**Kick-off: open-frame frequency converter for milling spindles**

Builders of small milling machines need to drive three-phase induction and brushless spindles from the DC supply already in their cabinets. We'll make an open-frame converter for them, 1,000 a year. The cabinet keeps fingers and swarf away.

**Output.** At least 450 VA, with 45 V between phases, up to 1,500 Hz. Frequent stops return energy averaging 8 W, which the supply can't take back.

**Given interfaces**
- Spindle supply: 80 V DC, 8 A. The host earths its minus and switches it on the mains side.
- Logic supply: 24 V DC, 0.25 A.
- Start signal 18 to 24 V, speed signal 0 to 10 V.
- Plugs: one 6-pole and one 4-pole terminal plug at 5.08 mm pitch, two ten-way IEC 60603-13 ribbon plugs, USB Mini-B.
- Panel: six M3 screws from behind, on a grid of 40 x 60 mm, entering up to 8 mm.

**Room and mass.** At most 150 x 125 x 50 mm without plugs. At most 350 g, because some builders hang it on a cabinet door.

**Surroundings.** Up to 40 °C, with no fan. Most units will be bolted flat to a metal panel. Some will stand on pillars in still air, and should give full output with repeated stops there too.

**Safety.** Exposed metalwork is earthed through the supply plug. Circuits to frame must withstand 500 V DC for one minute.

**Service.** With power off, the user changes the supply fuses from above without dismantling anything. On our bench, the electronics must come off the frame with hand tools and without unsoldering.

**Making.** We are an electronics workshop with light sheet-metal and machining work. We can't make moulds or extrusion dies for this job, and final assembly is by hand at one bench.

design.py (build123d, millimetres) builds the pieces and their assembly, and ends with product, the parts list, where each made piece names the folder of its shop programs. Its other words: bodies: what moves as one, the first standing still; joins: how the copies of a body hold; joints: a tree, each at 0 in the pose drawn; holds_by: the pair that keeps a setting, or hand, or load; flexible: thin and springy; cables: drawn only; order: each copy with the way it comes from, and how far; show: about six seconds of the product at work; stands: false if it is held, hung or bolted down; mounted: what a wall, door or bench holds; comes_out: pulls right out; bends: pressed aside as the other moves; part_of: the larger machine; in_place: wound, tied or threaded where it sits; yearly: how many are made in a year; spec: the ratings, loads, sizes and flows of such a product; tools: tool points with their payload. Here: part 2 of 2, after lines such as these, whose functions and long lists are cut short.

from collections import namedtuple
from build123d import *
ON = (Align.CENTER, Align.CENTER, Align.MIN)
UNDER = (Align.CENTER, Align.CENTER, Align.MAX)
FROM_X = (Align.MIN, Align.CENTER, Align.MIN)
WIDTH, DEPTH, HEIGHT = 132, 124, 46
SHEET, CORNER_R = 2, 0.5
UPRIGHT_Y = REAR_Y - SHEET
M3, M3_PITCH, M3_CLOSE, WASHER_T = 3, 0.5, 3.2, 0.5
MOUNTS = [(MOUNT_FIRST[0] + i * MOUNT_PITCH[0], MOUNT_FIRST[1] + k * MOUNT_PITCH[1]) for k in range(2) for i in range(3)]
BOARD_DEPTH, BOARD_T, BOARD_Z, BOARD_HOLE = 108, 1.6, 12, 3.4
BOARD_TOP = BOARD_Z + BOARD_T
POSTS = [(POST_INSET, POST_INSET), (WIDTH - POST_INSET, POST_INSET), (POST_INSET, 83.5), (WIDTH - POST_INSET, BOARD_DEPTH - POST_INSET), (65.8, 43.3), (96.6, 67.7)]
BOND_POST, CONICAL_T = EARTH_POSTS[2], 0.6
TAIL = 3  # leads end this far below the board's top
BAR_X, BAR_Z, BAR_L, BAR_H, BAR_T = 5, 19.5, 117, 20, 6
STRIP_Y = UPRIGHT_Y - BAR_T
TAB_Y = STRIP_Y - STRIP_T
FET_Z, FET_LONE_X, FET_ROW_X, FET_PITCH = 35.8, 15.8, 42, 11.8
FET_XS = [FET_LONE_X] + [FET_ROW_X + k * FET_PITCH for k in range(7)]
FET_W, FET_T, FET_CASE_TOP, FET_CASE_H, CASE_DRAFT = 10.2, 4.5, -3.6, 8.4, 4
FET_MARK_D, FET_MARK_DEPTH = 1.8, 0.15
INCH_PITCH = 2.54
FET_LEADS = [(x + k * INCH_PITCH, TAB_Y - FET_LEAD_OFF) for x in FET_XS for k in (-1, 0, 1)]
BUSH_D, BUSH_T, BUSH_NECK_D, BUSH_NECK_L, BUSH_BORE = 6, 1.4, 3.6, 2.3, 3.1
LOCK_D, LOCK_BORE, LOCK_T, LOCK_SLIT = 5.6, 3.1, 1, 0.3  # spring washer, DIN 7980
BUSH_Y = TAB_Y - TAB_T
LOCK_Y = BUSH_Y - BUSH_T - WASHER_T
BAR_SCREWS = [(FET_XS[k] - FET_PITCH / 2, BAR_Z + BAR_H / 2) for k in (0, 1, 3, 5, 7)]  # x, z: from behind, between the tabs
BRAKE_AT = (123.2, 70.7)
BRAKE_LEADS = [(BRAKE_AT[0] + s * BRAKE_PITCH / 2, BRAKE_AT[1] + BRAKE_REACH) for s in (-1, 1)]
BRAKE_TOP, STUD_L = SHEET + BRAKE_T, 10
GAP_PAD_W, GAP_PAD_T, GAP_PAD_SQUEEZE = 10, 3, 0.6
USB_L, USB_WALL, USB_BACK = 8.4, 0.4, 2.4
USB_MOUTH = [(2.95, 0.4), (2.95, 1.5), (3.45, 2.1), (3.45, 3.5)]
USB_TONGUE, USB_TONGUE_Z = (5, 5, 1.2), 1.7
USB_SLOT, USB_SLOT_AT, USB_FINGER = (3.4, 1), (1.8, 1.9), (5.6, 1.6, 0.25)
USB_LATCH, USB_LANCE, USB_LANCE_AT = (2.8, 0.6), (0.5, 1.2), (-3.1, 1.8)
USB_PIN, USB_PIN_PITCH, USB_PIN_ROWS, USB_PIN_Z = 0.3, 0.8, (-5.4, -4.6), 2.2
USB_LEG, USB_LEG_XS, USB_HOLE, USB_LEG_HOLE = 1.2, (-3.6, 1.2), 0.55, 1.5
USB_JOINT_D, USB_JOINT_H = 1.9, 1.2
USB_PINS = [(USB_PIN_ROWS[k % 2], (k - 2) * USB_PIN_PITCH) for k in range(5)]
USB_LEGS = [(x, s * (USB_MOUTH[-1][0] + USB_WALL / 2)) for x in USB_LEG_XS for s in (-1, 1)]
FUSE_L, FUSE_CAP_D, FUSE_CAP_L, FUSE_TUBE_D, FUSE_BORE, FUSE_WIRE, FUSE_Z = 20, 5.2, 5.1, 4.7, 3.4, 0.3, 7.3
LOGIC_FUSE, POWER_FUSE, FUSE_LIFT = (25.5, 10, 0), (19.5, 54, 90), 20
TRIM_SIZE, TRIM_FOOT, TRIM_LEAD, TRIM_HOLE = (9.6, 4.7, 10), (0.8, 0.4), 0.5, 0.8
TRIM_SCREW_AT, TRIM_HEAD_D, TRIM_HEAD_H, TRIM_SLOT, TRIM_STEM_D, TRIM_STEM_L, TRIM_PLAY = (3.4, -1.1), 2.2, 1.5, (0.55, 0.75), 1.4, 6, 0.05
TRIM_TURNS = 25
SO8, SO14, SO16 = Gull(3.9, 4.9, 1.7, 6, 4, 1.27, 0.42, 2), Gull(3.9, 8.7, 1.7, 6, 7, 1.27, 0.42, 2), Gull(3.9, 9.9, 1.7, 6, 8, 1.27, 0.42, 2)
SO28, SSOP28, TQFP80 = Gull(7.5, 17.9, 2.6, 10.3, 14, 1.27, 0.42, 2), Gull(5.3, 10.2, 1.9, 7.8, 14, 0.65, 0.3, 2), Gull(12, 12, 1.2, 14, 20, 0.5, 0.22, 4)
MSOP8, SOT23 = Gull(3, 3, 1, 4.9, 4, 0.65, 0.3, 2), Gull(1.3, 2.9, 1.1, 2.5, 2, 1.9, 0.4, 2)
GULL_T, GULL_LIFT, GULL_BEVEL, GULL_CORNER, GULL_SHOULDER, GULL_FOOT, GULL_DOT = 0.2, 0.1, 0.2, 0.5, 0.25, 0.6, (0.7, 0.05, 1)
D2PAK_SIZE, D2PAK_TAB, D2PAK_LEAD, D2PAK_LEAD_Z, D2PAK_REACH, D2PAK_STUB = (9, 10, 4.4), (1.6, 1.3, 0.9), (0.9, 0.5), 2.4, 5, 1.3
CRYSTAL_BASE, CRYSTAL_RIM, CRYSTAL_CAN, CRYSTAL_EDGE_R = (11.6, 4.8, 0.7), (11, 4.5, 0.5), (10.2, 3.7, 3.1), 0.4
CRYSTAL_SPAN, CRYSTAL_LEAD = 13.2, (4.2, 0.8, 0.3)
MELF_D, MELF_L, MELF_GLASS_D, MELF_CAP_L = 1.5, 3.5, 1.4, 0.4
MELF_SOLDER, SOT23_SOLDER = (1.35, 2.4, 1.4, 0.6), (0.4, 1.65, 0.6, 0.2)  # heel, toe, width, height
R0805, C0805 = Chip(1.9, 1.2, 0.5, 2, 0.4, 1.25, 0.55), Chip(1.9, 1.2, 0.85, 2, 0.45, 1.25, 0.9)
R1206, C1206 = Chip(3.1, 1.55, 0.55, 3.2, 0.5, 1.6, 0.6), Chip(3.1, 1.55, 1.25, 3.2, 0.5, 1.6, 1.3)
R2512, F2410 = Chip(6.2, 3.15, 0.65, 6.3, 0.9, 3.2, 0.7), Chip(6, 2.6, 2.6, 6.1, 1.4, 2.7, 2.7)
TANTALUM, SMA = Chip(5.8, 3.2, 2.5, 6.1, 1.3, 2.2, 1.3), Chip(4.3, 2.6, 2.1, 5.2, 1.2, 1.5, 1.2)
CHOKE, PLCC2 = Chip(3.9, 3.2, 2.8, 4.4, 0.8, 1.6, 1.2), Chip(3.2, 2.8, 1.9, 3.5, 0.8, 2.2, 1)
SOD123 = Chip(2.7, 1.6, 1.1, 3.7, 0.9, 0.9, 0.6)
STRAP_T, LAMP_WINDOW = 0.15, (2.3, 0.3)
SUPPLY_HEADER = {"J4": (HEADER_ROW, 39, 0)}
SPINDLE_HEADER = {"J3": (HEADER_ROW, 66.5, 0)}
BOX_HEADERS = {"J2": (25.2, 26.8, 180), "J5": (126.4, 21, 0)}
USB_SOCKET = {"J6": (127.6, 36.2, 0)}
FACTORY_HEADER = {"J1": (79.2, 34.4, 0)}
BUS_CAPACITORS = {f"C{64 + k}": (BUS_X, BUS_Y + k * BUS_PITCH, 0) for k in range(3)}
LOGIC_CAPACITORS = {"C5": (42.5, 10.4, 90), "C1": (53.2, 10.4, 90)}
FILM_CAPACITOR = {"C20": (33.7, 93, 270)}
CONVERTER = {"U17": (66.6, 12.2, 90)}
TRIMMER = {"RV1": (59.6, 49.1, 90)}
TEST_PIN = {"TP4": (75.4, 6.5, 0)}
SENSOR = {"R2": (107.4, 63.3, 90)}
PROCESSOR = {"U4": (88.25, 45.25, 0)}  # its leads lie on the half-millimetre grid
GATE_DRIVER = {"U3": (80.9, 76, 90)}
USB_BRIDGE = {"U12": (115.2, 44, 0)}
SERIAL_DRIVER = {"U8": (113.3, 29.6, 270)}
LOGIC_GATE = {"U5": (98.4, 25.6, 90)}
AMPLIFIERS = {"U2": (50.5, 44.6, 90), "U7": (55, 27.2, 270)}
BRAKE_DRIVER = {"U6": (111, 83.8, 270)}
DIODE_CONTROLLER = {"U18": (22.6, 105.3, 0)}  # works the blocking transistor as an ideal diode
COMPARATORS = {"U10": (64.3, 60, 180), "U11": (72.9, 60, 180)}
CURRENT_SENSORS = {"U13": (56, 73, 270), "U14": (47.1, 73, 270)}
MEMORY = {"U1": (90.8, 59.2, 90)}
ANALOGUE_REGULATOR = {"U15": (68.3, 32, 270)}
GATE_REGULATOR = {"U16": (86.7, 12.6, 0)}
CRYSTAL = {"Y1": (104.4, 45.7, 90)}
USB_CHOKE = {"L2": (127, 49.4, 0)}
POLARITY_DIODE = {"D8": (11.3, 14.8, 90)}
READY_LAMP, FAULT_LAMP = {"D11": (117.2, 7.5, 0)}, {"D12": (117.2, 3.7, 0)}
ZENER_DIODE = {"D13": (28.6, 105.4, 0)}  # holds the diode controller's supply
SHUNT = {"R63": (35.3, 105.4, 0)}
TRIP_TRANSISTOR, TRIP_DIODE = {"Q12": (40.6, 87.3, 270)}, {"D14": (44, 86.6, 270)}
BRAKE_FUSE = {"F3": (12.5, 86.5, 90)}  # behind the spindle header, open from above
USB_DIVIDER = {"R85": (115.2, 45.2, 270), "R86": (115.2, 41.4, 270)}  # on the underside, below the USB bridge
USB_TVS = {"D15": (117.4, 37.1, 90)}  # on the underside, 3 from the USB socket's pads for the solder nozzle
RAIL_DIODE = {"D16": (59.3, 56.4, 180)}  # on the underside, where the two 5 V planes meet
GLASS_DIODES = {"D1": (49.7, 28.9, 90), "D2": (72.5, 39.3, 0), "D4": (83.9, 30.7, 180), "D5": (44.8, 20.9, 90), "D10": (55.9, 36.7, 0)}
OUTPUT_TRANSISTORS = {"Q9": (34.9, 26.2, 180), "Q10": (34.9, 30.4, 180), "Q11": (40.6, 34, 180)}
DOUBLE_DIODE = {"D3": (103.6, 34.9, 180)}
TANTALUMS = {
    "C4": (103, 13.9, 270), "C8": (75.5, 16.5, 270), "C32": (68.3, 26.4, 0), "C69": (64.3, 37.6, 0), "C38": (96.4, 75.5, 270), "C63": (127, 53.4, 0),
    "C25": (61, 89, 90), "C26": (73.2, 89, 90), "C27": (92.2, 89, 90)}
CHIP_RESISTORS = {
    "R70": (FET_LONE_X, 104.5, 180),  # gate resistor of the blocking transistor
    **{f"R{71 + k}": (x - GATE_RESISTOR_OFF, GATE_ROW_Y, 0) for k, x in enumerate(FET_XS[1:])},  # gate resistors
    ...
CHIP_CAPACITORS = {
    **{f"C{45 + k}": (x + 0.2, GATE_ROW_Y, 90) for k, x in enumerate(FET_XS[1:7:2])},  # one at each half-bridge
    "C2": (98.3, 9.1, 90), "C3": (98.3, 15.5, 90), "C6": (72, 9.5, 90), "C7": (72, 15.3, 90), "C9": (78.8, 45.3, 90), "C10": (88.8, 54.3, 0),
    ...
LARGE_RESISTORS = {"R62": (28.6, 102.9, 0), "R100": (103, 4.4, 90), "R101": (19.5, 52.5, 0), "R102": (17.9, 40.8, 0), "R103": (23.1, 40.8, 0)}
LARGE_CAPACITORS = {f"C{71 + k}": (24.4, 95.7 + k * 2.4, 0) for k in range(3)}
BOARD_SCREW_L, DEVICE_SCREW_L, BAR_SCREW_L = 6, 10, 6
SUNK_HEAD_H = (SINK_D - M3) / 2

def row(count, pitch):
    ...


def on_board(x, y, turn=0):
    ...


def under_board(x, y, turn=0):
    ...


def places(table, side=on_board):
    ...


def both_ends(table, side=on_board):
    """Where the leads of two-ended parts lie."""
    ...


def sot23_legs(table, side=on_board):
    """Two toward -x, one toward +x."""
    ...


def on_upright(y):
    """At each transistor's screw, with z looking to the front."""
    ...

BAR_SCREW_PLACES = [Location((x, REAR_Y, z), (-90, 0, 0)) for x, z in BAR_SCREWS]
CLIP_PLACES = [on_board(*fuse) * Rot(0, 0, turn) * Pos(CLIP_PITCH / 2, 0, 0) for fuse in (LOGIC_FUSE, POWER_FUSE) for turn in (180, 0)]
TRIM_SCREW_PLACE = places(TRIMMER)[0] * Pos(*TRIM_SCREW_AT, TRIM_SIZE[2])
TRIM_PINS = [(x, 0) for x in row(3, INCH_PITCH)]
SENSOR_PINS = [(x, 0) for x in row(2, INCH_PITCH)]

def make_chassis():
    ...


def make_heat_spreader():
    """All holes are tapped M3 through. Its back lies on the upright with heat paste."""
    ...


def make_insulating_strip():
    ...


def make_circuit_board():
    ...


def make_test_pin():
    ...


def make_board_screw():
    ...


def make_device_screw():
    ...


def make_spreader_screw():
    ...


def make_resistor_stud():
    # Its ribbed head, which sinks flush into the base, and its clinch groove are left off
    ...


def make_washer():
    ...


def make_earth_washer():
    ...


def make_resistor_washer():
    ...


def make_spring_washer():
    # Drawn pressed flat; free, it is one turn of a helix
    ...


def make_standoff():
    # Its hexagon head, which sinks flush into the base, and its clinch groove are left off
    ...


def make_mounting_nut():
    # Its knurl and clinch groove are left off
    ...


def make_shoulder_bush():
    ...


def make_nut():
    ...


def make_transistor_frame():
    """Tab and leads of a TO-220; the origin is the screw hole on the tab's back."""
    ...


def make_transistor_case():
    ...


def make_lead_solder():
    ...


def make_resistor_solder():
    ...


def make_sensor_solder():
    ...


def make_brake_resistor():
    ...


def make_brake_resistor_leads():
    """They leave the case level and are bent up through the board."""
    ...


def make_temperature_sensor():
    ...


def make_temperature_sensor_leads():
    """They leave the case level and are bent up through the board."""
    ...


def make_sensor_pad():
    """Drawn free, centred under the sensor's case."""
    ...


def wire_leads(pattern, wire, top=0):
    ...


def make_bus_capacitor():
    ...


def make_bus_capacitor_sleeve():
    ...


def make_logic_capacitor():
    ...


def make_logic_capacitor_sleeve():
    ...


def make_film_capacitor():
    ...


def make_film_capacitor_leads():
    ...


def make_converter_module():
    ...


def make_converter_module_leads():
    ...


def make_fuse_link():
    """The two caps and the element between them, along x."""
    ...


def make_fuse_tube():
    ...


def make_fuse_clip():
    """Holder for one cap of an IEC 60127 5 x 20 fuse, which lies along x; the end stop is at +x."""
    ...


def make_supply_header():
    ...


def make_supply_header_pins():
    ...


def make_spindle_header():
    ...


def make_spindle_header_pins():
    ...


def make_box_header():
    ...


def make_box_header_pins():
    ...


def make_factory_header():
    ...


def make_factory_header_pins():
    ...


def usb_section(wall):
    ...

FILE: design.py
def make_usb_socket():
    top = USB_MOUTH[-1][1]
    with BuildPart() as shell:
        extrude(usb_section(USB_WALL), USB_L, dir=(1, 0, 0))
        with Locations(*USB_LEGS):  # solder
            Cone(USB_JOINT_D / 2, USB_WALL, USB_JOINT_H, align=ON)
        extrude(usb_section(0), USB_L, dir=(1, 0, 0), mode=Mode.SUBTRACT)
        with BuildSketch(Plane.XY.offset(top)):  # a spring finger between two latches, and two lances that hold the insert
            length, width, gap = USB_FINGER
            with Locations((gap, 0)):
                Rectangle(length, width + 2 * gap)
            Rectangle(length, width, mode=Mode.SUBTRACT)
            with Locations(*[(USB_SLOT_AT[0], s * USB_SLOT_AT[1]) for s in (-1, 1)]):
                Rectangle(*USB_SLOT)
                with Locations((-USB_SLOT[0] / 2, 0)):
                    Rectangle(*USB_LATCH, align=FROM_X[:2], mode=Mode.SUBTRACT)
            with Locations(*[(USB_LANCE_AT[0], s * USB_LANCE_AT[1]) for s in (-1, 1)]):
                Rectangle(*USB_LANCE)
        extrude(amount=USB_WALL, mode=Mode.SUBTRACT)
        with Locations(*[(x, y, -TAIL) for x, y in USB_LEGS]):
            Box(USB_LEG, USB_WALL, TAIL + top, align=ON)
    return shell.part


def make_usb_insert():
    with BuildPart() as insert:
        extrude(usb_section(0), USB_BACK, dir=(1, 0, 0))
        with Locations((USB_BACK - USB_L / 2, 0, USB_TONGUE_Z)):
            Box(*USB_TONGUE, align=FROM_X)
    return insert.part


def make_usb_pins():
    with BuildPart() as pins:
        for x, y in USB_PINS:
            with Locations((x, y, -TAIL)):
                Box(USB_PIN, USB_PIN, TAIL + USB_PIN_Z + USB_PIN, align=ON)
            with Locations((x, y, USB_PIN_Z)):
                Box(-USB_L / 2 - x, USB_PIN, USB_PIN, align=FROM_X)
    return pins.part


# ---------------------------------------------------------------- control parts

def make_trimmer():
    length, width, height = TRIM_SIZE
    with BuildPart() as trimmer:
        Box(*TRIM_SIZE, align=ON)
        Box(length - 2 * TRIM_FOOT[0], width, TRIM_FOOT[1], align=ON, mode=Mode.SUBTRACT)
        with Locations((*TRIM_SCREW_AT, height)):
            Hole((TRIM_STEM_D + TRIM_PLAY) / 2, TRIM_STEM_L + TRIM_PLAY)
    return trimmer.part


def make_trimmer_leads():
    return wire_leads(TRIM_PINS, TRIM_LEAD, TRIM_FOOT[1])


def make_trimmer_screw():
    with BuildPart() as screw:
        Cylinder(TRIM_HEAD_D / 2, TRIM_HEAD_H, align=ON)
        Cylinder(TRIM_STEM_D / 2, TRIM_STEM_L, align=UNDER)
        with Locations((0, 0, TRIM_HEAD_H)):
            Box(TRIM_HEAD_D, *TRIM_SLOT, align=UNDER, mode=Mode.SUBTRACT)
    return screw.part


def make_package(gull):
    """The moulded body of a chip, with the dimple at pin 1."""
    dot, depth, inset = GULL_DOT
    with BuildPart() as body:
        with Locations((0, 0, GULL_LIFT)):
            Box(gull.w, gull.l, gull.h - GULL_LIFT, align=ON)
        if gull.sides == 4:
            chamfer(body.edges().filter_by(Axis.Z), GULL_CORNER)
        chamfer(body.edges().group_by(Axis.Z)[-1], GULL_BEVEL)
        with Locations((inset - gull.w / 2, gull.l / 2 - inset, gull.h)):
            Hole(dot / 2, depth)
    return body.part


def gull_wing(root, knee, heel, toe, level, thickness):
    """Section of a lead that leaves a body at level and steps down to the board."""
    with BuildSketch() as lead:
        Polygon((root, level), (knee, level), (heel, 0), (toe, 0), (toe, thickness), (heel + thickness, thickness),
                (knee + thickness, level + thickness), (root, level + thickness), align=None)
    return lead.sketch


def make_package_leads(gull):
    lead = gull_wing(gull.w / 2, gull.w / 2 + GULL_SHOULDER, gull.span / 2 - GULL_FOOT, gull.span / 2, gull.h / 2, GULL_T)
    with BuildPart() as leads:
        with BuildSketch(*[Plane.XZ.rotated((0, 0, k * 360 / gull.sides)).offset(y - gull.lead / 2) for k in range(gull.sides) for y in row(gull.count, gull.pitch)]):
            add(lead)
        extrude(amount=gull.lead)
    return leads.part


def make_gate_regulator():
    with BuildPart() as body:
        with BuildSketch():
            Rectangle(*D2PAK_SIZE[:2])
        extrude(amount=D2PAK_SIZE[2], taper=CASE_DRAFT)
        with Locations((-D2PAK_SIZE[0] / 4, 0, D2PAK_SIZE[2])):
            Hole(FET_MARK_D / 2, FET_MARK_DEPTH)
    return body.part


def make_gate_regulator_leads():
    (length, width, _), (reach, thick, corner), (lead_w, lead_t) = D2PAK_SIZE, D2PAK_TAB, D2PAK_LEAD
    knee = length / 2 + D2PAK_STUB
    lead = gull_wing(0, knee, knee + D2PAK_STUB, length / 2 + D2PAK_REACH, D2PAK_LEAD_Z, lead_t)
    with BuildPart() as frame:
        with Locations((-length / 2 - reach, 0)):
            Box(reach + lead_t, width - 2 * lead_t, thick, align=FROM_X)
        chamfer(frame.edges().filter_by(Axis.Z).group_by(Axis.X)[0], corner)
        with BuildSketch(*[Plane.XZ.offset(y) for y in row(2, 2 * INCH_PITCH)]):
            add(lead)
        extrude(amount=lead_w / 2, both=True)
        with Locations((0, 0, D2PAK_LEAD_Z)):  # the cropped middle lead
            Box(knee, lead_w, lead_t, align=FROM_X)
        add(make_gate_regulator(), mode=Mode.SUBTRACT)
    return frame.part


def make_crystal():
    with BuildPart() as crystal:
        for length, width, height in (CRYSTAL_RIM, CRYSTAL_CAN):
            with BuildSketch(Plane.XY.offset(CRYSTAL_BASE[2])):
                SlotOverall(length, width)
            extrude(amount=height)
        fillet(crystal.edges().group_by(Axis.Z)[-1], CRYSTAL_EDGE_R)
    return crystal.part


def make_crystal_lead():
    with BuildPart() as lead:
        with Locations((CRYSTAL_SPAN / 2 - CRYSTAL_LEAD[0], 0)):
            Box(*CRYSTAL_LEAD, align=FROM_X)
    return lead.part


def make_crystal_base():
    """It keeps the can off the leads and their pads."""
    with BuildPart() as base:
        Box(*CRYSTAL_BASE, align=ON)
        with PolarLocations(0, 2):
            add(make_crystal_lead(), mode=Mode.SUBTRACT)
    return base.part


def make_folded_lead(chip):
    """A strap that leaves the end of a moulding and folds under it."""
    with BuildPart() as lead:
        with BuildSketch(Plane.XZ) as section:
            with Locations((chip.over / 2 - chip.end, chip.end_h / 2)):
                Rectangle(chip.end, chip.end_h, align=FROM_X[:2])
                fillet(section.vertices().group_by(Axis.X)[-1], STRAP_T)
                Rectangle(chip.end - STRAP_T, chip.end_h - 2 * STRAP_T, align=FROM_X[:2], mode=Mode.SUBTRACT)
        extrude(amount=chip.end_w / 2, both=True)
    return lead.part


def make_moulding(chip):
    """The body of a two-ended part, moulded round its leads."""
    with BuildPart() as body:
        with Locations((0, 0, STRAP_T)):
            Box(chip.l, chip.w, chip.end_h - STRAP_T, align=ON)
        extrude(body.faces().sort_by(Axis.Z)[-1], amount=chip.h - chip.end_h, taper=CASE_DRAFT)
        with PolarLocations(0, 2):
            add(make_folded_lead(chip), mode=Mode.SUBTRACT)
    return body.part


def make_lamp():
    with BuildPart() as lamp:
        add(make_moulding(PLCC2))
        with Locations((0, 0, PLCC2.h)):
            Hole(LAMP_WINDOW[0] / 2, LAMP_WINDOW[1])
    return lamp.part


def make_signal_diode():
    with BuildPart() as glass:
        with Locations((0, 0, MELF_D / 2)):
            Cylinder(MELF_GLASS_D / 2, MELF_L - 2 * MELF_CAP_L, rotation=(0, 90, 0))
    return glass.part


def solder_fillet(heel, toe, width, height):
    """Solder on a pad from heel to toe along x, drawn up round a lead's tip."""
    with BuildPart() as solder:
        with BuildSketch(Plane.XZ):
            Polygon((heel, 0), (toe, 0), ((heel + toe) / 2, height), align=None)
        extrude(amount=width / 2, both=True)
    return solder.part


def make_signal_diode_lead():
    with BuildPart() as cap:
        with BuildSketch(Plane.YZ.offset(MELF_L / 2)):
            with Locations((0, MELF_D / 2)):
                Circle(MELF_D / 2)
        extrude(amount=-MELF_CAP_L)
        add(solder_fillet(*MELF_SOLDER))
    return cap.part


def make_sot23():
    with BuildPart() as body:
        with Locations((0, 0, GULL_LIFT)):
            Box(SOT23.w, SOT23.l, SOT23.h - GULL_LIFT, align=ON)
        chamfer(body.edges().group_by(Axis.Z)[-1], GULL_BEVEL / 2)
    return body.part


def make_sot23_lead():
    knee = SOT23.w / 2 + STRAP_T
    with BuildPart() as lead:
        with BuildSketch(Plane.XZ):
            add(gull_wing(SOT23.w / 2, knee, knee, SOT23.span / 2, SOT23.h / 2, STRAP_T))
        extrude(amount=SOT23.lead / 2, both=True)
        add(solder_fillet(*SOT23_SOLDER))
    return lead.part


def make_chip(chip):
    """A ceramic chip resistor or capacitor with its plated ends."""
    with BuildPart() as part:
        Box(chip.l, chip.w, chip.h, align=ON)
        chamfer(part.edges().group_by(Axis.Z)[-1], chip.h / 12)
        with GridLocations(chip.over - chip.end, 0, 2, 1):
            Box(chip.end, chip.end_w, chip.end_h, align=ON)
    return part.part


if __name__ == "__main__":
    washer, spring_washer = make_washer(), make_spring_washer()
    board_screw, device_screw, spreader_screw = make_board_screw(), make_device_screw(), make_spreader_screw()
    standoff, mounting_nut, bush, clip = make_standoff(), make_mounting_nut(), make_shoulder_bush(), make_fuse_clip()
    fet_frame, fet_case = make_transistor_frame(), make_transistor_case()
    lead_solder, resistor_solder, sensor_solder = make_lead_solder(), make_resistor_solder(), make_sensor_solder()
    bus_can, bus_sleeve, logic_can, logic_sleeve = make_bus_capacitor(), make_bus_capacitor_sleeve(), make_logic_capacitor(), make_logic_capacitor_sleeve()
    fuse_link, fuse_tube, box_header, box_pins = make_fuse_link(), make_fuse_tube(), make_box_header(), make_box_header_pins()
    so8, so8_leads, sot23, sot23_lead = make_package(SO8), make_package_leads(SO8), make_sot23(), make_sot23_lead()
    lamp, lamp_lead, diode, diode_lead = make_lamp(), make_folded_lead(PLCC2), make_signal_diode(), make_signal_diode_lead()
    tantalum, tantalum_lead, sod123, sod123_lead = make_moulding(TANTALUM), make_folded_lead(TANTALUM), make_moulding(SOD123), make_folded_lead(SOD123)
    r0805, c0805, r1206, c1206 = (make_chip(chip) for chip in (R0805, C0805, R1206, C1206))
    assembly = Compound(children=[
        Location((0, 0, 0)) * make_chassis(),  # Chassis-1
        Location((BAR_X, UPRIGHT_Y, BAR_Z)) * make_heat_spreader(),  # Heat spreader-1
        Location((BAR_X, STRIP_Y, BAR_Z)) * make_insulating_strip(),  # Insulating strip-1
        Location((0, 0, BOARD_Z)) * make_circuit_board(),  # Circuit board-1
        *[Location((x, y, SHEET)) * mounting_nut for x, y in MOUNTS],  # Mounting nut
        *[Location((x, y, 0)) * standoff for x, y in POSTS],  # Standoff
        on_board(*BOND_POST) * make_earth_washer(),  # Earth washer-1
        *[on_board(*post) * Pos(0, 0, CONICAL_T if post == BOND_POST else 0) * board_screw for post in POSTS],  # Board screw
        *[Location((x, TAB_Y, FET_Z)) * fet_frame for x in FET_XS],  # Transistor frame
        *[Location((x, TAB_Y, FET_Z)) * fet_case for x in FET_XS],  # Transistor case
        *[on_board(x, y) * lead_solder for x, y in FET_LEADS],  # Lead solder
        *[at * bush for at in on_upright(BUSH_Y)],  # Shoulder bush
        *[at * washer for at in on_upright(BUSH_Y - BUSH_T)],  # Device washer
        *[at * spring_washer for at in on_upright(LOCK_Y)],  # Spring washer
        *[at * device_screw for at in on_upright(LOCK_Y - LOCK_T)],  # Device screw
        *[at * spreader_screw for at in BAR_SCREW_PLACES],  # Spreader screw
        Location((*BRAKE_AT, 0)) * make_resistor_stud(),  # Resistor stud-1
        Location((*BRAKE_AT, SHEET)) * make_brake_resistor(),  # Brake resistor-1
        Location((*BRAKE_AT, SHEET)) * make_brake_resistor_leads(),  # Brake resistor leads-1
        Location((*BRAKE_AT, BRAKE_TOP)) * make_resistor_washer(),  # Resistor washer-1
        Location((*BRAKE_AT, BRAKE_TOP + CONICAL_T)) * make_nut(),  # Nut-1
        *[on_board(x, y) * resistor_solder for x, y in BRAKE_LEADS],  # Resistor solder
        *[at * clip for at in CLIP_PLACES],  # Fuse clip
        on_board(*LOGIC_FUSE) * Pos(0, 0, FUSE_Z) * fuse_link,  # Logic fuse-1
        on_board(*LOGIC_FUSE) * Pos(0, 0, FUSE_Z) * fuse_tube,  # Logic fuse tube-1
        on_board(*POWER_FUSE) * Pos(0, 0, FUSE_Z) * fuse_link,  # Power fuse-1
        on_board(*POWER_FUSE) * Pos(0, 0, FUSE_Z) * fuse_tube,  # Power fuse tube-1
        *[at * make_test_pin() for at in places(TEST_PIN)],  # Test pin
        *[at * make_supply_header() for at in places(SUPPLY_HEADER)],  # Supply header
        *[at * make_supply_header_pins() for at in places(SUPPLY_HEADER)],  # Supply header pins
        *[at * make_spindle_header() for at in places(SPINDLE_HEADER)],  # Spindle header
        *[at * make_spindle_header_pins() for at in places(SPINDLE_HEADER)],  # Spindle header pins
        *[at * box_header for at in places(BOX_HEADERS)],  # Box header
        *[at * box_pins for at in places(BOX_HEADERS)],  # Box header pins
        *[at * make_factory_header() for at in places(FACTORY_HEADER)],  # Factory header
        *[at * make_factory_header_pins() for at in places(FACTORY_HEADER)],  # Factory header pins
        *[at * make_usb_socket() for at in places(USB_SOCKET)],  # USB socket
        *[at * make_usb_insert() for at in places(USB_SOCKET)],  # USB insert
        *[at * make_usb_pins() for at in places(USB_SOCKET)],  # USB pins
        *[at * bus_can for at in places(BUS_CAPACITORS)],  # Bus capacitor
        *[at * bus_sleeve for at in places(BUS_CAPACITORS)],  # Bus capacitor sleeve
        *[at * logic_can for at in places(LOGIC_CAPACITORS)],  # Logic capacitor
        *[at * logic_sleeve for at in places(LOGIC_CAPACITORS)],  # Logic capacitor sleeve
        *[at * make_film_capacitor() for at in places(FILM_CAPACITOR)],  # Film capacitor
        *[at * make_film_capacitor_leads() for at in places(FILM_CAPACITOR)],  # Film capacitor leads
        *[at * make_converter_module() for at in places(CONVERTER)],  # Converter module
        *[at * make_converter_module_leads() for at in places(CONVERTER)],  # Converter module leads
        *[at * make_temperature_sensor() for at in places(SENSOR)],  # Temperature sensor
        *[at * make_temperature_sensor_leads() for at in places(SENSOR)],  # Temperature sensor leads
        *[at * make_sensor_pad() for at in places(SENSOR)],  # Sensor pad
        *[at * Pos(*pin) * sensor_solder for at in places(SENSOR) for pin in SENSOR_PINS],  # Sensor solder
        *[at * make_trimmer() for at in places(TRIMMER)],  # Trimmer
        *[at * make_trimmer_leads() for at in places(TRIMMER)],  # Trimmer leads
        TRIM_SCREW_PLACE * make_trimmer_screw(),  # Trimmer screw-1
        *[at * make_package(TQFP80) for at in places(PROCESSOR)],  # Processor
        *[at * make_package_leads(TQFP80) for at in places(PROCESSOR)],  # Processor leads
        *[at * make_package(SO28) for at in places(GATE_DRIVER)],  # Gate driver
        *[at * make_package_leads(SO28) for at in places(GATE_DRIVER)],  # Gate driver leads
        *[at * make_package(SSOP28) for at in places(USB_BRIDGE)],  # USB bridge
        *[at * make_package_leads(SSOP28) for at in places(USB_BRIDGE)],  # USB bridge leads
        *[at * make_package(SO16) for at in places(SERIAL_DRIVER)],  # Serial driver
        *[at * make_package_leads(SO16) for at in places(SERIAL_DRIVER)],  # Serial driver leads
        *[at * make_package(SO14) for at in places(LOGIC_GATE)],  # Logic gate
        *[at * make_package_leads(SO14) for at in places(LOGIC_GATE)],  # Logic gate leads
        *[at * so8 for at in places(AMPLIFIERS)],  # Amplifier
        *[at * so8_leads for at in places(AMPLIFIERS)],  # Amplifier leads
        *[at * so8 for at in places(COMPARATORS)],  # Comparator
        *[at * so8_leads for at in places(COMPARATORS)],  # Comparator leads
        *[at * so8 for at in places(BRAKE_DRIVER)],  # Brake driver
        *[at * so8_leads for at in places(BRAKE_DRIVER)],  # Brake driver leads
        *[at * make_package(MSOP8) for at in places(DIODE_CONTROLLER)],  # Diode controller
        *[at * make_package_leads(MSOP8) for at in places(DIODE_CONTROLLER)],  # Diode controller leads
        *[at * so8 for at in places(CURRENT_SENSORS)],  # Current sensor
        *[at * so8_leads for at in places(CURRENT_SENSORS)],  # Current sensor leads
        *[at * so8 for at in places(MEMORY)],  # Memory
        *[at * so8_leads for at in places(MEMORY)],  # Memory leads
        *[at * so8 for at in places(ANALOGUE_REGULATOR)],  # Analogue regulator
        *[at * so8_leads for at in places(ANALOGUE_REGULATOR)],  # Analogue regulator leads
        *[at * make_gate_regulator() for at in places(GATE_REGULATOR)],  # Gate regulator
        *[at * make_gate_regulator_leads() for at in places(GATE_REGULATOR)],  # Gate regulator leads
        *[at * make_crystal() for at in places(CRYSTAL)],  # Crystal
        *[at * make_crystal_base() for at in places(CRYSTAL)],  # Crystal base
        *[at * make_crystal_lead() for at in both_ends(CRYSTAL)],  # Crystal lead
        *[at * make_moulding(CHOKE) for at in places(USB_CHOKE)],  # Choke
        *[at * make_folded_lead(CHOKE) for at in both_ends(USB_CHOKE)],  # Choke lead
        *[at * make_moulding(SMA) for at in places(POLARITY_DIODE)],  # Polarity diode
        *[at * make_folded_lead(SMA) for at in both_ends(POLARITY_DIODE)],  # Polarity diode lead
        *[at * sod123 for at in places(ZENER_DIODE)],  # Zener diode
        *[at * sod123_lead for at in both_ends(ZENER_DIODE)],  # Zener diode lead
        *[at * make_chip(R2512) for at in places(SHUNT)],  # Shunt
        *[at * sot23 for at in places(TRIP_TRANSISTOR)],  # Trip transistor
        *[at * sot23_lead for at in sot23_legs(TRIP_TRANSISTOR)],  # Trip transistor lead
        *[at * sod123 for at in places(TRIP_DIODE)],  # Trip diode
        *[at * sod123_lead for at in both_ends(TRIP_DIODE)],  # Trip diode lead
        *[at * make_chip(F2410) for at in places(BRAKE_FUSE)],  # Brake fuse
        *[at * r0805 for at in places(USB_DIVIDER, under_board)],  # Divider resistor
        *[at * sot23 for at in places(USB_TVS, under_board)],  # TVS array
        *[at * sot23_lead for at in sot23_legs(USB_TVS, under_board)],  # TVS array lead
        *[at * sod123 for at in places(RAIL_DIODE, under_board)],  # Rail diode
        *[at * sod123_lead for at in both_ends(RAIL_DIODE, under_board)],  # Rail diode lead
        *[at * lamp for at in places(READY_LAMP)],  # Ready lamp
        *[at * lamp_lead for at in both_ends(READY_LAMP)],  # Ready lamp lead
        *[at * lamp for at in places(FAULT_LAMP)],  # Fault lamp
        *[at * lamp_lead for at in both_ends(FAULT_LAMP)],  # Fault lamp lead

        *[at * diode for at in places(GLASS_DIODES)],  # Signal diode
        *[at * diode_lead for at in both_ends(GLASS_DIODES)],  # Signal diode lead
        *[at * sot23 for at in places(OUTPUT_TRANSISTORS)],  # Output transistor
        *[at * sot23_lead for at in sot23_legs(OUTPUT_TRANSISTORS)],  # Output transistor lead
        *[at * sot23 for at in places(DOUBLE_DIODE)],  # Double diode
        *[at * sot23_lead for at in sot23_legs(DOUBLE_DIODE)],  # Double diode lead
        *[at * tantalum for at in places(TANTALUMS)],  # Tantalum capacitor
        *[at * tantalum_lead for at in both_ends(TANTALUMS)],  # Tantalum capacitor lead
        *[at * r0805 for at in places(CHIP_RESISTORS)],  # Chip resistor
        *[at * c0805 for at in places(CHIP_CAPACITORS)],  # Chip capacitor
        *[at * r1206 for at in places(LARGE_RESISTORS)],  # Large chip resistor
        *[at * c1206 for at in places(LARGE_CAPACITORS)],  # Large chip capacitor
    ])

# ---------------------------------------------------------------- product

EPOXY, TIN, GREEN = "#2b2b30 plastic", "tin", "#74cf8a plastic"
UP, DOWN, FRONT, BACK = [0, 0, 1], [0, 0, -1], [0, -1, 0], [0, 1, 0]
BOARD = "Circuit board-1"
Member = namedtuple("Member", "name material finish grams each", defaults=(None, 1))


def copies(name, spots, each=1):
    return [f"{name}-{k + 1}" for k in range(each * len(spots))]


def leaded(name, bought, spots, grams, finish=EPOXY, material="epoxy moulding compound", more=(), leads=None):
    """A body on tinned copper: so many single leads, or else one set."""
    metal = Member(f"{name} lead", "copper", TIN, each=leads) if leads else Member(f"{name} leads", "copper", TIN)
    return bought, spots, [metal, Member(name, material, finish, grams), *more]


# Bought units: catalogue name, places, and their members; the first member is the soldered one
# Type numbers and most values are chosen for the job, and masses are estimates
SURFACE_UNITS = [
    ("chip resistor 0805", CHIP_RESISTORS, [Member("Chip resistor", "alumina", "#3c3c44 plastic", 0.005)]),
    ("ceramic chip capacitor 0805", CHIP_CAPACITORS, [Member("Chip capacitor", "alumina", "#c2a47c plastic", 0.01)]),
    ("chip resistor 1206", LARGE_RESISTORS, [Member("Large chip resistor", "alumina", "#3c3c44 plastic", 0.01)]),
    ("ceramic chip capacitor 1206 100 V", LARGE_CAPACITORS, [Member("Large chip capacitor", "alumina", "#96703c plastic", 0.03)]),
    leaded("Tantalum capacitor", "tantalum capacitor 10 uF 25 V, case C", TANTALUMS, 0.14, "#e0ac22 plastic", leads=2),
    leaded("Signal diode", "signal or Zener diode MiniMELF", GLASS_DIODES, 0.02, "#c8502a plastic", "glass", leads=2),
    leaded("Output transistor", "NPN transistor BC817 45 V 0.5 A SOT-23", OUTPUT_TRANSISTORS, 0.01, leads=3),
    leaded("Double diode", "double Schottky diode BAT54A SOT-23", DOUBLE_DIODE, 0.01, leads=3),
    leaded("Polarity diode", "rectifier diode 1 A SMA", POLARITY_DIODE, 0.05, leads=2),
    leaded("Zener diode", "Zener diode BZT52C24 24 V 0.5 W SOD-123", ZENER_DIODE, 0.01, leads=2),
    ("metal strip shunt resistor 10 milliohm 3 W 2512", SHUNT, [Member("Shunt", "alumina", "#3c3c44 plastic", 0.06)]),
    ("surface-mount fuse 2410 F 630 mA 125 V DC, ceramic", BRAKE_FUSE, [Member("Brake fuse", "alumina", "white plastic", 0.12)]),
    leaded("Trip transistor", "PNP transistor MMBTA92 300 V SOT-23", TRIP_TRANSISTOR, 0.01, leads=3),
    leaded("Trip diode", "Zener diode 82 V 2% 0.5 W SOD-123", TRIP_DIODE, 0.01, leads=2),
    leaded("Choke", "choke 10 uH 1812", USB_CHOKE, 0.12, leads=2),
    leaded("Ready lamp", "LED green PLCC-2", READY_LAMP, 0.02, "white plastic", "PA6", leads=2),
    leaded("Fault lamp", "LED red PLCC-2", FAULT_LAMP, 0.02, "white plastic", "PA6", leads=2),
    leaded("Crystal", "crystal 7.3728 MHz HC-49 SMD", CRYSTAL, 0.5, "nickel", "nickel silver", [Member("Crystal base", "PPS-GF40", "black plastic")], leads=2),
    leaded("Processor", "motor control signal processor dsPIC30F6010A TQFP-80", PROCESSOR, 0.36),
    leaded("Gate driver", "three-phase gate driver IRS2336DS SOIC-28", GATE_DRIVER, 0.8),
    leaded("USB bridge", "USB to serial bridge FT232RL SSOP-28", USB_BRIDGE, 0.24),
    leaded("Serial driver", "RS232 line driver MAX232 SOIC-16", SERIAL_DRIVER, 0.16),
    leaded("Logic gate", "hex Schmitt inverter 74HC14 SOIC-14", LOGIC_GATE, 0.12),
    leaded("Amplifier", "dual operational amplifier SOIC-8, MCP6002 and LM358", AMPLIFIERS, 0.08),
    leaded("Comparator", "dual comparator MCP6567 SOIC-8", COMPARATORS, 0.08),
    leaded("Brake driver", "MOSFET driver TC4427 SOIC-8", BRAKE_DRIVER, 0.08),
    leaded("Diode controller", "ideal diode controller LTC4357 80 V MSOP-8", DIODE_CONTROLLER, 0.03),
    leaded("Current sensor", "Hall current sensor ACS712 20 A SOIC-8", CURRENT_SENSORS, 0.08),
    leaded("Memory", "serial EEPROM 25LC640 SOIC-8", MEMORY, 0.08),
    leaded("Analogue regulator", "voltage regulator 78L05 5 V 2% SOIC-8", ANALOGUE_REGULATOR, 0.08),
    leaded("Gate regulator", "voltage regulator 7815 15 V D2PAK", GATE_REGULATOR, 1.4)]
WIRED_UNITS = [
    ("USB Mini-B socket, through-hole", USB_SOCKET, [Member("USB socket", "brass C260", "nickel", 0.6), Member("USB insert", "PBT-GF30 V0", "black plastic", 0.15), Member("USB pins", "phosphor bronze", TIN)]),
    ("wire-to-board header, 6 pins, pitch 1.5", FACTORY_HEADER, [Member("Factory header pins", "brass C260", TIN, 0.1), Member("Factory header", "PA6 V0", "#d2c39a plastic", 0.15)]),
    ("box header 2 x 5, pitch 2.54", BOX_HEADERS, [Member("Box header pins", "brass C260", "gold", 0.4), Member("Box header", "PBT-GF30 V0", "black plastic", 1.1)]),
    ("terminal block header, 6 poles, pitch 5.08, 12 A", SUPPLY_HEADER, [Member("Supply header pins", "brass C260", TIN, 0.8), Member("Supply header", "PA6 V0", GREEN, 1.6)]),
    ("terminal block header, 4 poles, pitch 5.08, 12 A", SPINDLE_HEADER, [Member("Spindle header pins", "brass C260", TIN, 0.55), Member("Spindle header", "PA6 V0", GREEN, 1.1)]),
    leaded("Converter module", "step-down converter module TSR 1-2450 5 V 1 A SIP-3", CONVERTER, 1.9, EPOXY, "PBT-GF30 V0"),
    leaded("Film capacitor", "film capacitor 1 uF 100 V, pitch 7.5", FILM_CAPACITOR, 1, "#d8203f plastic", "PBT-GF30 V0"),
    ("electrolytic capacitor 330 uF 35 V, 10 x 16", LOGIC_CAPACITORS, [Member("Logic capacitor", "aluminium 1050-H14", "aluminium", 1.8), Member("Logic capacitor sleeve", "PET", "#14161e plastic", 0.15)]),
    ("electrolytic capacitor 470 uF 100 V, 16 x 25", BUS_CAPACITORS, [Member("Bus capacitor", "aluminium 1050-H14", "aluminium", 7.2), Member("Bus capacitor sleeve", "PET", "#5e3540 plastic", 0.4)])]
SENSOR_UNIT = leaded("Temperature sensor", "silicon PTC temperature sensor KTY81 TO-92", SENSOR, 0.2)
TRIMMER_UNIT = leaded("Trimmer", "cermet trimmer potentiometer 10k, 25 turns, worm drive", TRIMMER, 0.7, "#1560d8 plastic", "PBT-GF30 V0", [Member("Trimmer screw", "brass C360", "brass", 0.1)])
FET_UNIT = ("power MOSFET IRFB4115 150 V TO-220AB", FET_XS, [Member("Transistor frame", "copper", TIN, 1.4), Member("Transistor case", "epoxy moulding compound", "#1c1c20 plastic", 0.6)])
BRAKE_UNIT = ("thick-film power resistor 47 ohm 100 W TO-247, insulated base", [BRAKE_AT], [Member("Brake resistor leads", "copper", TIN, 0.3), Member("Brake resistor", "epoxy moulding compound", EPOXY, 3.2)])
DIVIDER_UNIT = ("chip resistor 0805, 4k7 and 10k", USB_DIVIDER, [Member("Divider resistor", "alumina", "#3c3c44 plastic", 0.005)])
TVS_UNIT = leaded("TVS array", "TVS diode array SP0502BAHT 5.5 V, two lines, SOT-23", USB_TVS, 0.01, leads=3)
RAIL_DIODE_UNIT = leaded("Rail diode", "Schottky diode MBR0540 40 V 0.5 A SOD-123", RAIL_DIODE, 0.01, leads=2)
FUSE_UNITS = [
    ("fuse 5x20 T 250 mA, glass", [LOGIC_FUSE], [Member("Logic fuse", "brass C260", "nickel", 0.5), Member("Logic fuse tube", "glass", "clear", 0.4)]),
    ("fuse 5x20 T 8 A, ceramic", [POWER_FUSE], [Member("Power fuse", "brass C260", "nickel", 0.5), Member("Power fuse tube", "steatite", "white paint", 0.6)])]
SOLDERED_UNITS = [*SURFACE_UNITS, *WIRED_UNITS, SENSOR_UNIT, TRIMMER_UNIT, FET_UNIT, BRAKE_UNIT, DIVIDER_UNIT, TVS_UNIT, RAIL_DIODE_UNIT]


def put_unit(unit, way=UP, travel=30):
    _, spots, members = unit
    return {"put": [copy for member in members for copy in copies(member.name, spots, member.each)], "from": way, "travel": travel}


product = {
    "name": "Open-frame spindle frequency converter",
    "yearly": 1000,
    "part_of": "small milling machine",
    "pieces": {
        "Chassis": {"folder": "chassis", "material": "aluminium 5052-H32", "finish": "aluminium"},
        "Heat spreader": {"folder": "heat_spreader", "material": "aluminium 6063-T6", "finish": "aluminium"},
        "Insulating strip": {"folder": "insulating_strip", "material": "silicone", "finish": "#b0737f plastic"},  # heat-conducting, on glass cloth
        "Circuit board": {"folder": "circuit_board", "material": "FR4", "finish": "#0f3c7c plastic"},
        "Test pin": {"folder": "test_pin", "material": "brass C360", "finish": TIN},
        "Mounting nut": {"bought": "CLINCH M3"},
        "Standoff": {"bought": f"STANDOFF M3x{BOARD_Z}"},
        "Resistor stud": {"bought": f"STUD M3x{STUD_L}"},
        "Nut": {"bought": "ISO4035 M3", "finish": "zinc steel"},
        "Fuse clip": {"bought": "PCB fuse clip for 5x20, 10 A 250 V, spring temper, with end stop, pins at 5", "material": "phosphor bronze", "finish": TIN, "flexible": True},
        "Board screw": {"bought": f"ISO4762 M3x{BOARD_SCREW_L}", "finish": "zinc steel"},
        "Device screw": {"bought": f"ISO4762 M3x{DEVICE_SCREW_L}", "finish": "zinc steel"},
        "Device washer": {"bought": "ISO7089 M3", "finish": "zinc steel"},
        **{name: {"bought": "conical spring washer DIN 6796 M3", "material": "spring steel", "finish": "zinc steel"} for name in ("Earth washer", "Resistor washer")},
        "Spreader screw": {"bought": f"countersunk screw ISO 7046 M3x{BAR_SCREW_L}", "material": "cold-heading steel C10C", "finish": "zinc steel",
                           "threads": [{"male": True, "d": M3, "pitch": M3_PITCH, "from": [0, 0, -SUNK_HEAD_H], "to": [0, 0, -BAR_SCREW_L]}]},
        "Spring washer": {"bought": "spring lock washer DIN 7980 M3", "material": "spring steel", "finish": "zinc steel"},
        "Shoulder bush": {"bought": "insulating shoulder bush for TO-220, M3, long neck", "material": "PPS-GF40", "finish": "black plastic", "grams": 0.05},
        "Lead solder": {"bought": "solder SnAgCu, wire 1.0", "material": "tin", "finish": TIN, "grams": 0.015},
        "Resistor solder": {"bought": "solder SnAgCu, wire 1.0", "material": "tin", "finish": TIN, "grams": 0.07},
        "Sensor solder": {"bought": "solder SnAgCu, wire 0.7", "material": "tin", "finish": TIN, "grams": 0.005},
        "Sensor pad": {"bought": f"soft thermal gap pad {GAP_PAD_W} x {GAP_PAD_W} x {GAP_PAD_T}, 3 W/mK, adhesive on one side", "material": "silicone", "finish": "light grey plastic", "grams": 0.9},
        **{name: {"bought": bought, "material": material, "finish": finish, **({"grams": grams} if grams else {})}
           for bought, _, members in SOLDERED_UNITS + FUSE_UNITS for name, material, finish, grams, _ in members}},
    "bodies": {
        "chassis": ["Chassis-1"],
        "trimmer screw": ["Trimmer screw-1"],
        "logic fuse": ["Logic fuse-1", "Logic fuse tube-1"],
        "power fuse": ["Power fuse-1", "Power fuse tube-1"]},
    "joins": [
        # Nuts, standoffs and stud clinch: they enter without interference, and the press squeezes the sheet into their grooves
        *[[copy, "Chassis-1", "press"] for copy in copies("Mounting nut", MOUNTS) + copies("Standoff", POSTS) + ["Resistor stud-1"]],
        *[[f"{name} pins-1", f"{name}-1", "press"] for name in ("Supply header", "Spindle header", "Factory header")],
        *[[copy, BOARD, "solder"] for _, spots, (metal, *_) in SOLDERED_UNITS for copy in copies(metal.name, spots, metal.each)],
        *[[copy, BOARD, "solder"] for copy in copies("Fuse clip", CLIP_PLACES) + ["Test pin-1", "USB pins-1"]],
        *[[copy, BOARD, "solder"] for copy in copies("Lead solder", FET_LEADS) + copies("Resistor solder", BRAKE_LEADS) + copies("Sensor solder", SENSOR_PINS)],
        ["Sensor pad-1", "Chassis-1", "glue"]],
    "joints": [
        # The trimmer's own worm holds its setting; past the ends its clutch slips, with no stop
        {"name": "trim", "type": "hinge", "on": "chassis", "moves": "trimmer screw", "at": list(TRIM_SCREW_PLACE.position), "axis": UP,
         "range": [-180 * TRIM_TURNS, 180 * TRIM_TURNS], "holds_by": ["Trimmer-1", "Trimmer screw-1"]},
        {"name": "logic fuse pull", "type": "slide", "on": "chassis", "moves": "logic fuse", "at": [*LOGIC_FUSE[:2], BOARD_TOP + FUSE_Z], "axis": UP,
         "range": [0, FUSE_LIFT], "comes_out": True, "holds_by": ["Fuse clip-1", "Logic fuse-1"]},
        {"name": "power fuse pull", "type": "slide", "on": "chassis", "moves": "power fuse", "at": [*POWER_FUSE[:2], BOARD_TOP + FUSE_Z], "axis": UP,
         "range": [0, FUSE_LIFT], "comes_out": True, "holds_by": ["Fuse clip-3", "Power fuse-1"]}],
    "bends": [["Fuse clip-1", "Logic fuse-1"], ["Fuse clip-2", "Logic fuse-1"], ["Fuse clip-3", "Power fuse-1"], ["Fuse clip-4", "Power fuse-1"]],
    # Supplies, both from the host machine; every line ends at a header, and all wiring is the board's copper:
    #   80 V DC, 8 A: J4.2, fuse F2, blocking transistor Q1, bus capacitors, shunt R63, three half-bridges, back to J4.3.
    #   The host earths this supply's minus (PELV), which is also the return of all ports, and switches it on its mains side.
    #   Spindle, 3 x 52 V, 7 A: half-bridges, current sensors in U and V, J3.1 to 3; its thermistor comes in at J4.4.
    #   Brake resistor, 1.8 A in pulses: bus capacitors, fuse F3, its two leads, the eighth transistor, return.
    #   24 V DC, 0.25 A: J4.6, diode D8, fuse F1, U17 (5 V, logic), U16 (15 V, gates) and from it U15 (5 V, measuring), back to J4.5.
    #   Start, speed and status at J2; serial line at J5, or at USB through the TVS array D15; the chassis's temperature from R2.
    #   Protective earth: J4.1 and J3.4, three ring pads, their standoffs, chassis.
    "cables": [],
    "order": [
        {"put": ["Chassis-1"]},
        {"put": copies("Mounting nut", MOUNTS), "from": UP, "travel": 10},
        {"put": copies("Standoff", POSTS) + ["Resistor stud-1"], "from": DOWN, "travel": 15},
        # The resistor's nut stays finger-tight until the board has lined up its leads
        put_unit(BRAKE_UNIT),
        *[{"put": [copy], "from": UP, "travel": 10} for copy in ("Resistor washer-1", "Nut-1", "Sensor pad-1")],
        {"group": "populated board", "steps": [
            {"put": [BOARD]},
            put_unit(DIVIDER_UNIT, DOWN),
            put_unit(TVS_UNIT, DOWN),
            put_unit(RAIL_DIODE_UNIT, DOWN),
            *[put_unit(unit) for unit in SURFACE_UNITS],
            # These leads are soldered from the open underside, preheated, by selective wave, and inspected on both sides
            {"put": copies("Fuse clip", CLIP_PLACES) + ["Test pin-1"], "from": UP, "travel": 20},
            put_unit(TRIMMER_UNIT),
            *[put_unit(unit) for unit in WIRED_UNITS],
            # The sensor is soldered from above, lying on a gauge block
            put_unit(SENSOR_UNIT, DOWN),
            {"put": copies("Sensor solder", SENSOR_PINS), "in_place": "poured"}]},
        {"put": ["@populated board"], "from": UP, "travel": 45},
        {"put": ["Earth washer-1"], "from": UP, "travel": 10},
        {"put": copies("Board screw", POSTS), "from": UP, "travel": 40},
        # A comb holds the leads in line while the tabs are screwed down at 0.5 N m
        {"group": "power stage", "steps": [
            {"put": ["Heat spreader-1"]},
            {"put": ["Insulating strip-1"], "from": FRONT, "travel": 15},
            put_unit(FET_UNIT, FRONT),
            *[{"put": copies(name, FET_XS), "from": FRONT, "travel": 15} for name in ("Shoulder bush", "Device washer", "Spring washer", "Device screw")]]},
        {"put": ["@power stage"], "from": UP, "travel": 35},
        {"put": copies("Spreader screw", BAR_SCREWS), "from": BACK, "travel": 10},
        # The leads of transistors and brake resistor stand loose in their holes until every screw and the nut are tight, and so take up
        # the chassis's own scatter. Only then are they soldered, by iron from above with the chassis preheated: no joint is left under strain
        {"put": copies("Lead solder", FET_LEADS) + copies("Resistor solder", BRAKE_LEADS), "in_place": "poured"},
        *[put_unit(unit) for unit in FUSE_UNITS]],
    "show": [
        {"move": {"logic fuse pull": FUSE_LIFT, "power fuse pull": FUSE_LIFT}, "seconds": 1.5},
        {"move": {"logic fuse pull": 0, "power fuse pull": 0}, "seconds": 1.5},
        {"light": True, "seconds": 1},
        {"move": {"trim": 720}, "seconds": 2}],
    "stands": False,
    "mounted": ["Chassis-1"],
    "spec": {
        "size": [WIDTH, DEPTH, HEIGHT],
        "grams": 340,  # with the copper in the board
        # Volts and amps are the DC supply's, watts the output's VA, hz its highest frequency, ka the power fuse's; the loss is an estimate
        "volts": 80, "amps": 8, "watts": 530, "hz": 2000, "ka": 1.5, "watts_lost": 12, "cooling": "natural air, chassis as heat sink", "ip": 0,
        "mates": [["Fuse clip-1", "holder 5x20", [*LOGIC_FUSE[:2], BOARD_TOP + FUSE_Z], [-1, 0, 0]], ["Fuse clip-3", "holder 5x20", [*POWER_FUSE[:2], BOARD_TOP + FUSE_Z], BACK],
                  ["Logic fuse-1", "fuse 5x20"], ["Power fuse-1", "fuse 5x20"], ["Mounting nut-1", "M3"],
                  ["Supply header-1", "terminal header 5.08, 6 poles"], ["Spindle header-1", "terminal header 5.08, 4 poles"],
                  *[[copy, "IEC 60603-13 header, 10 poles"] for copy in copies("Box header", BOX_HEADERS)], ["USB socket-1", "USB Mini-B"]],
        # The power fuse lies between the headers and the bus capacitors, and is lifted with a fuse puller
        "swap": {"pull": UP, "grip": "Power fuse tube-1", "release": "spring clips", "live": False, "tools": True}},
}
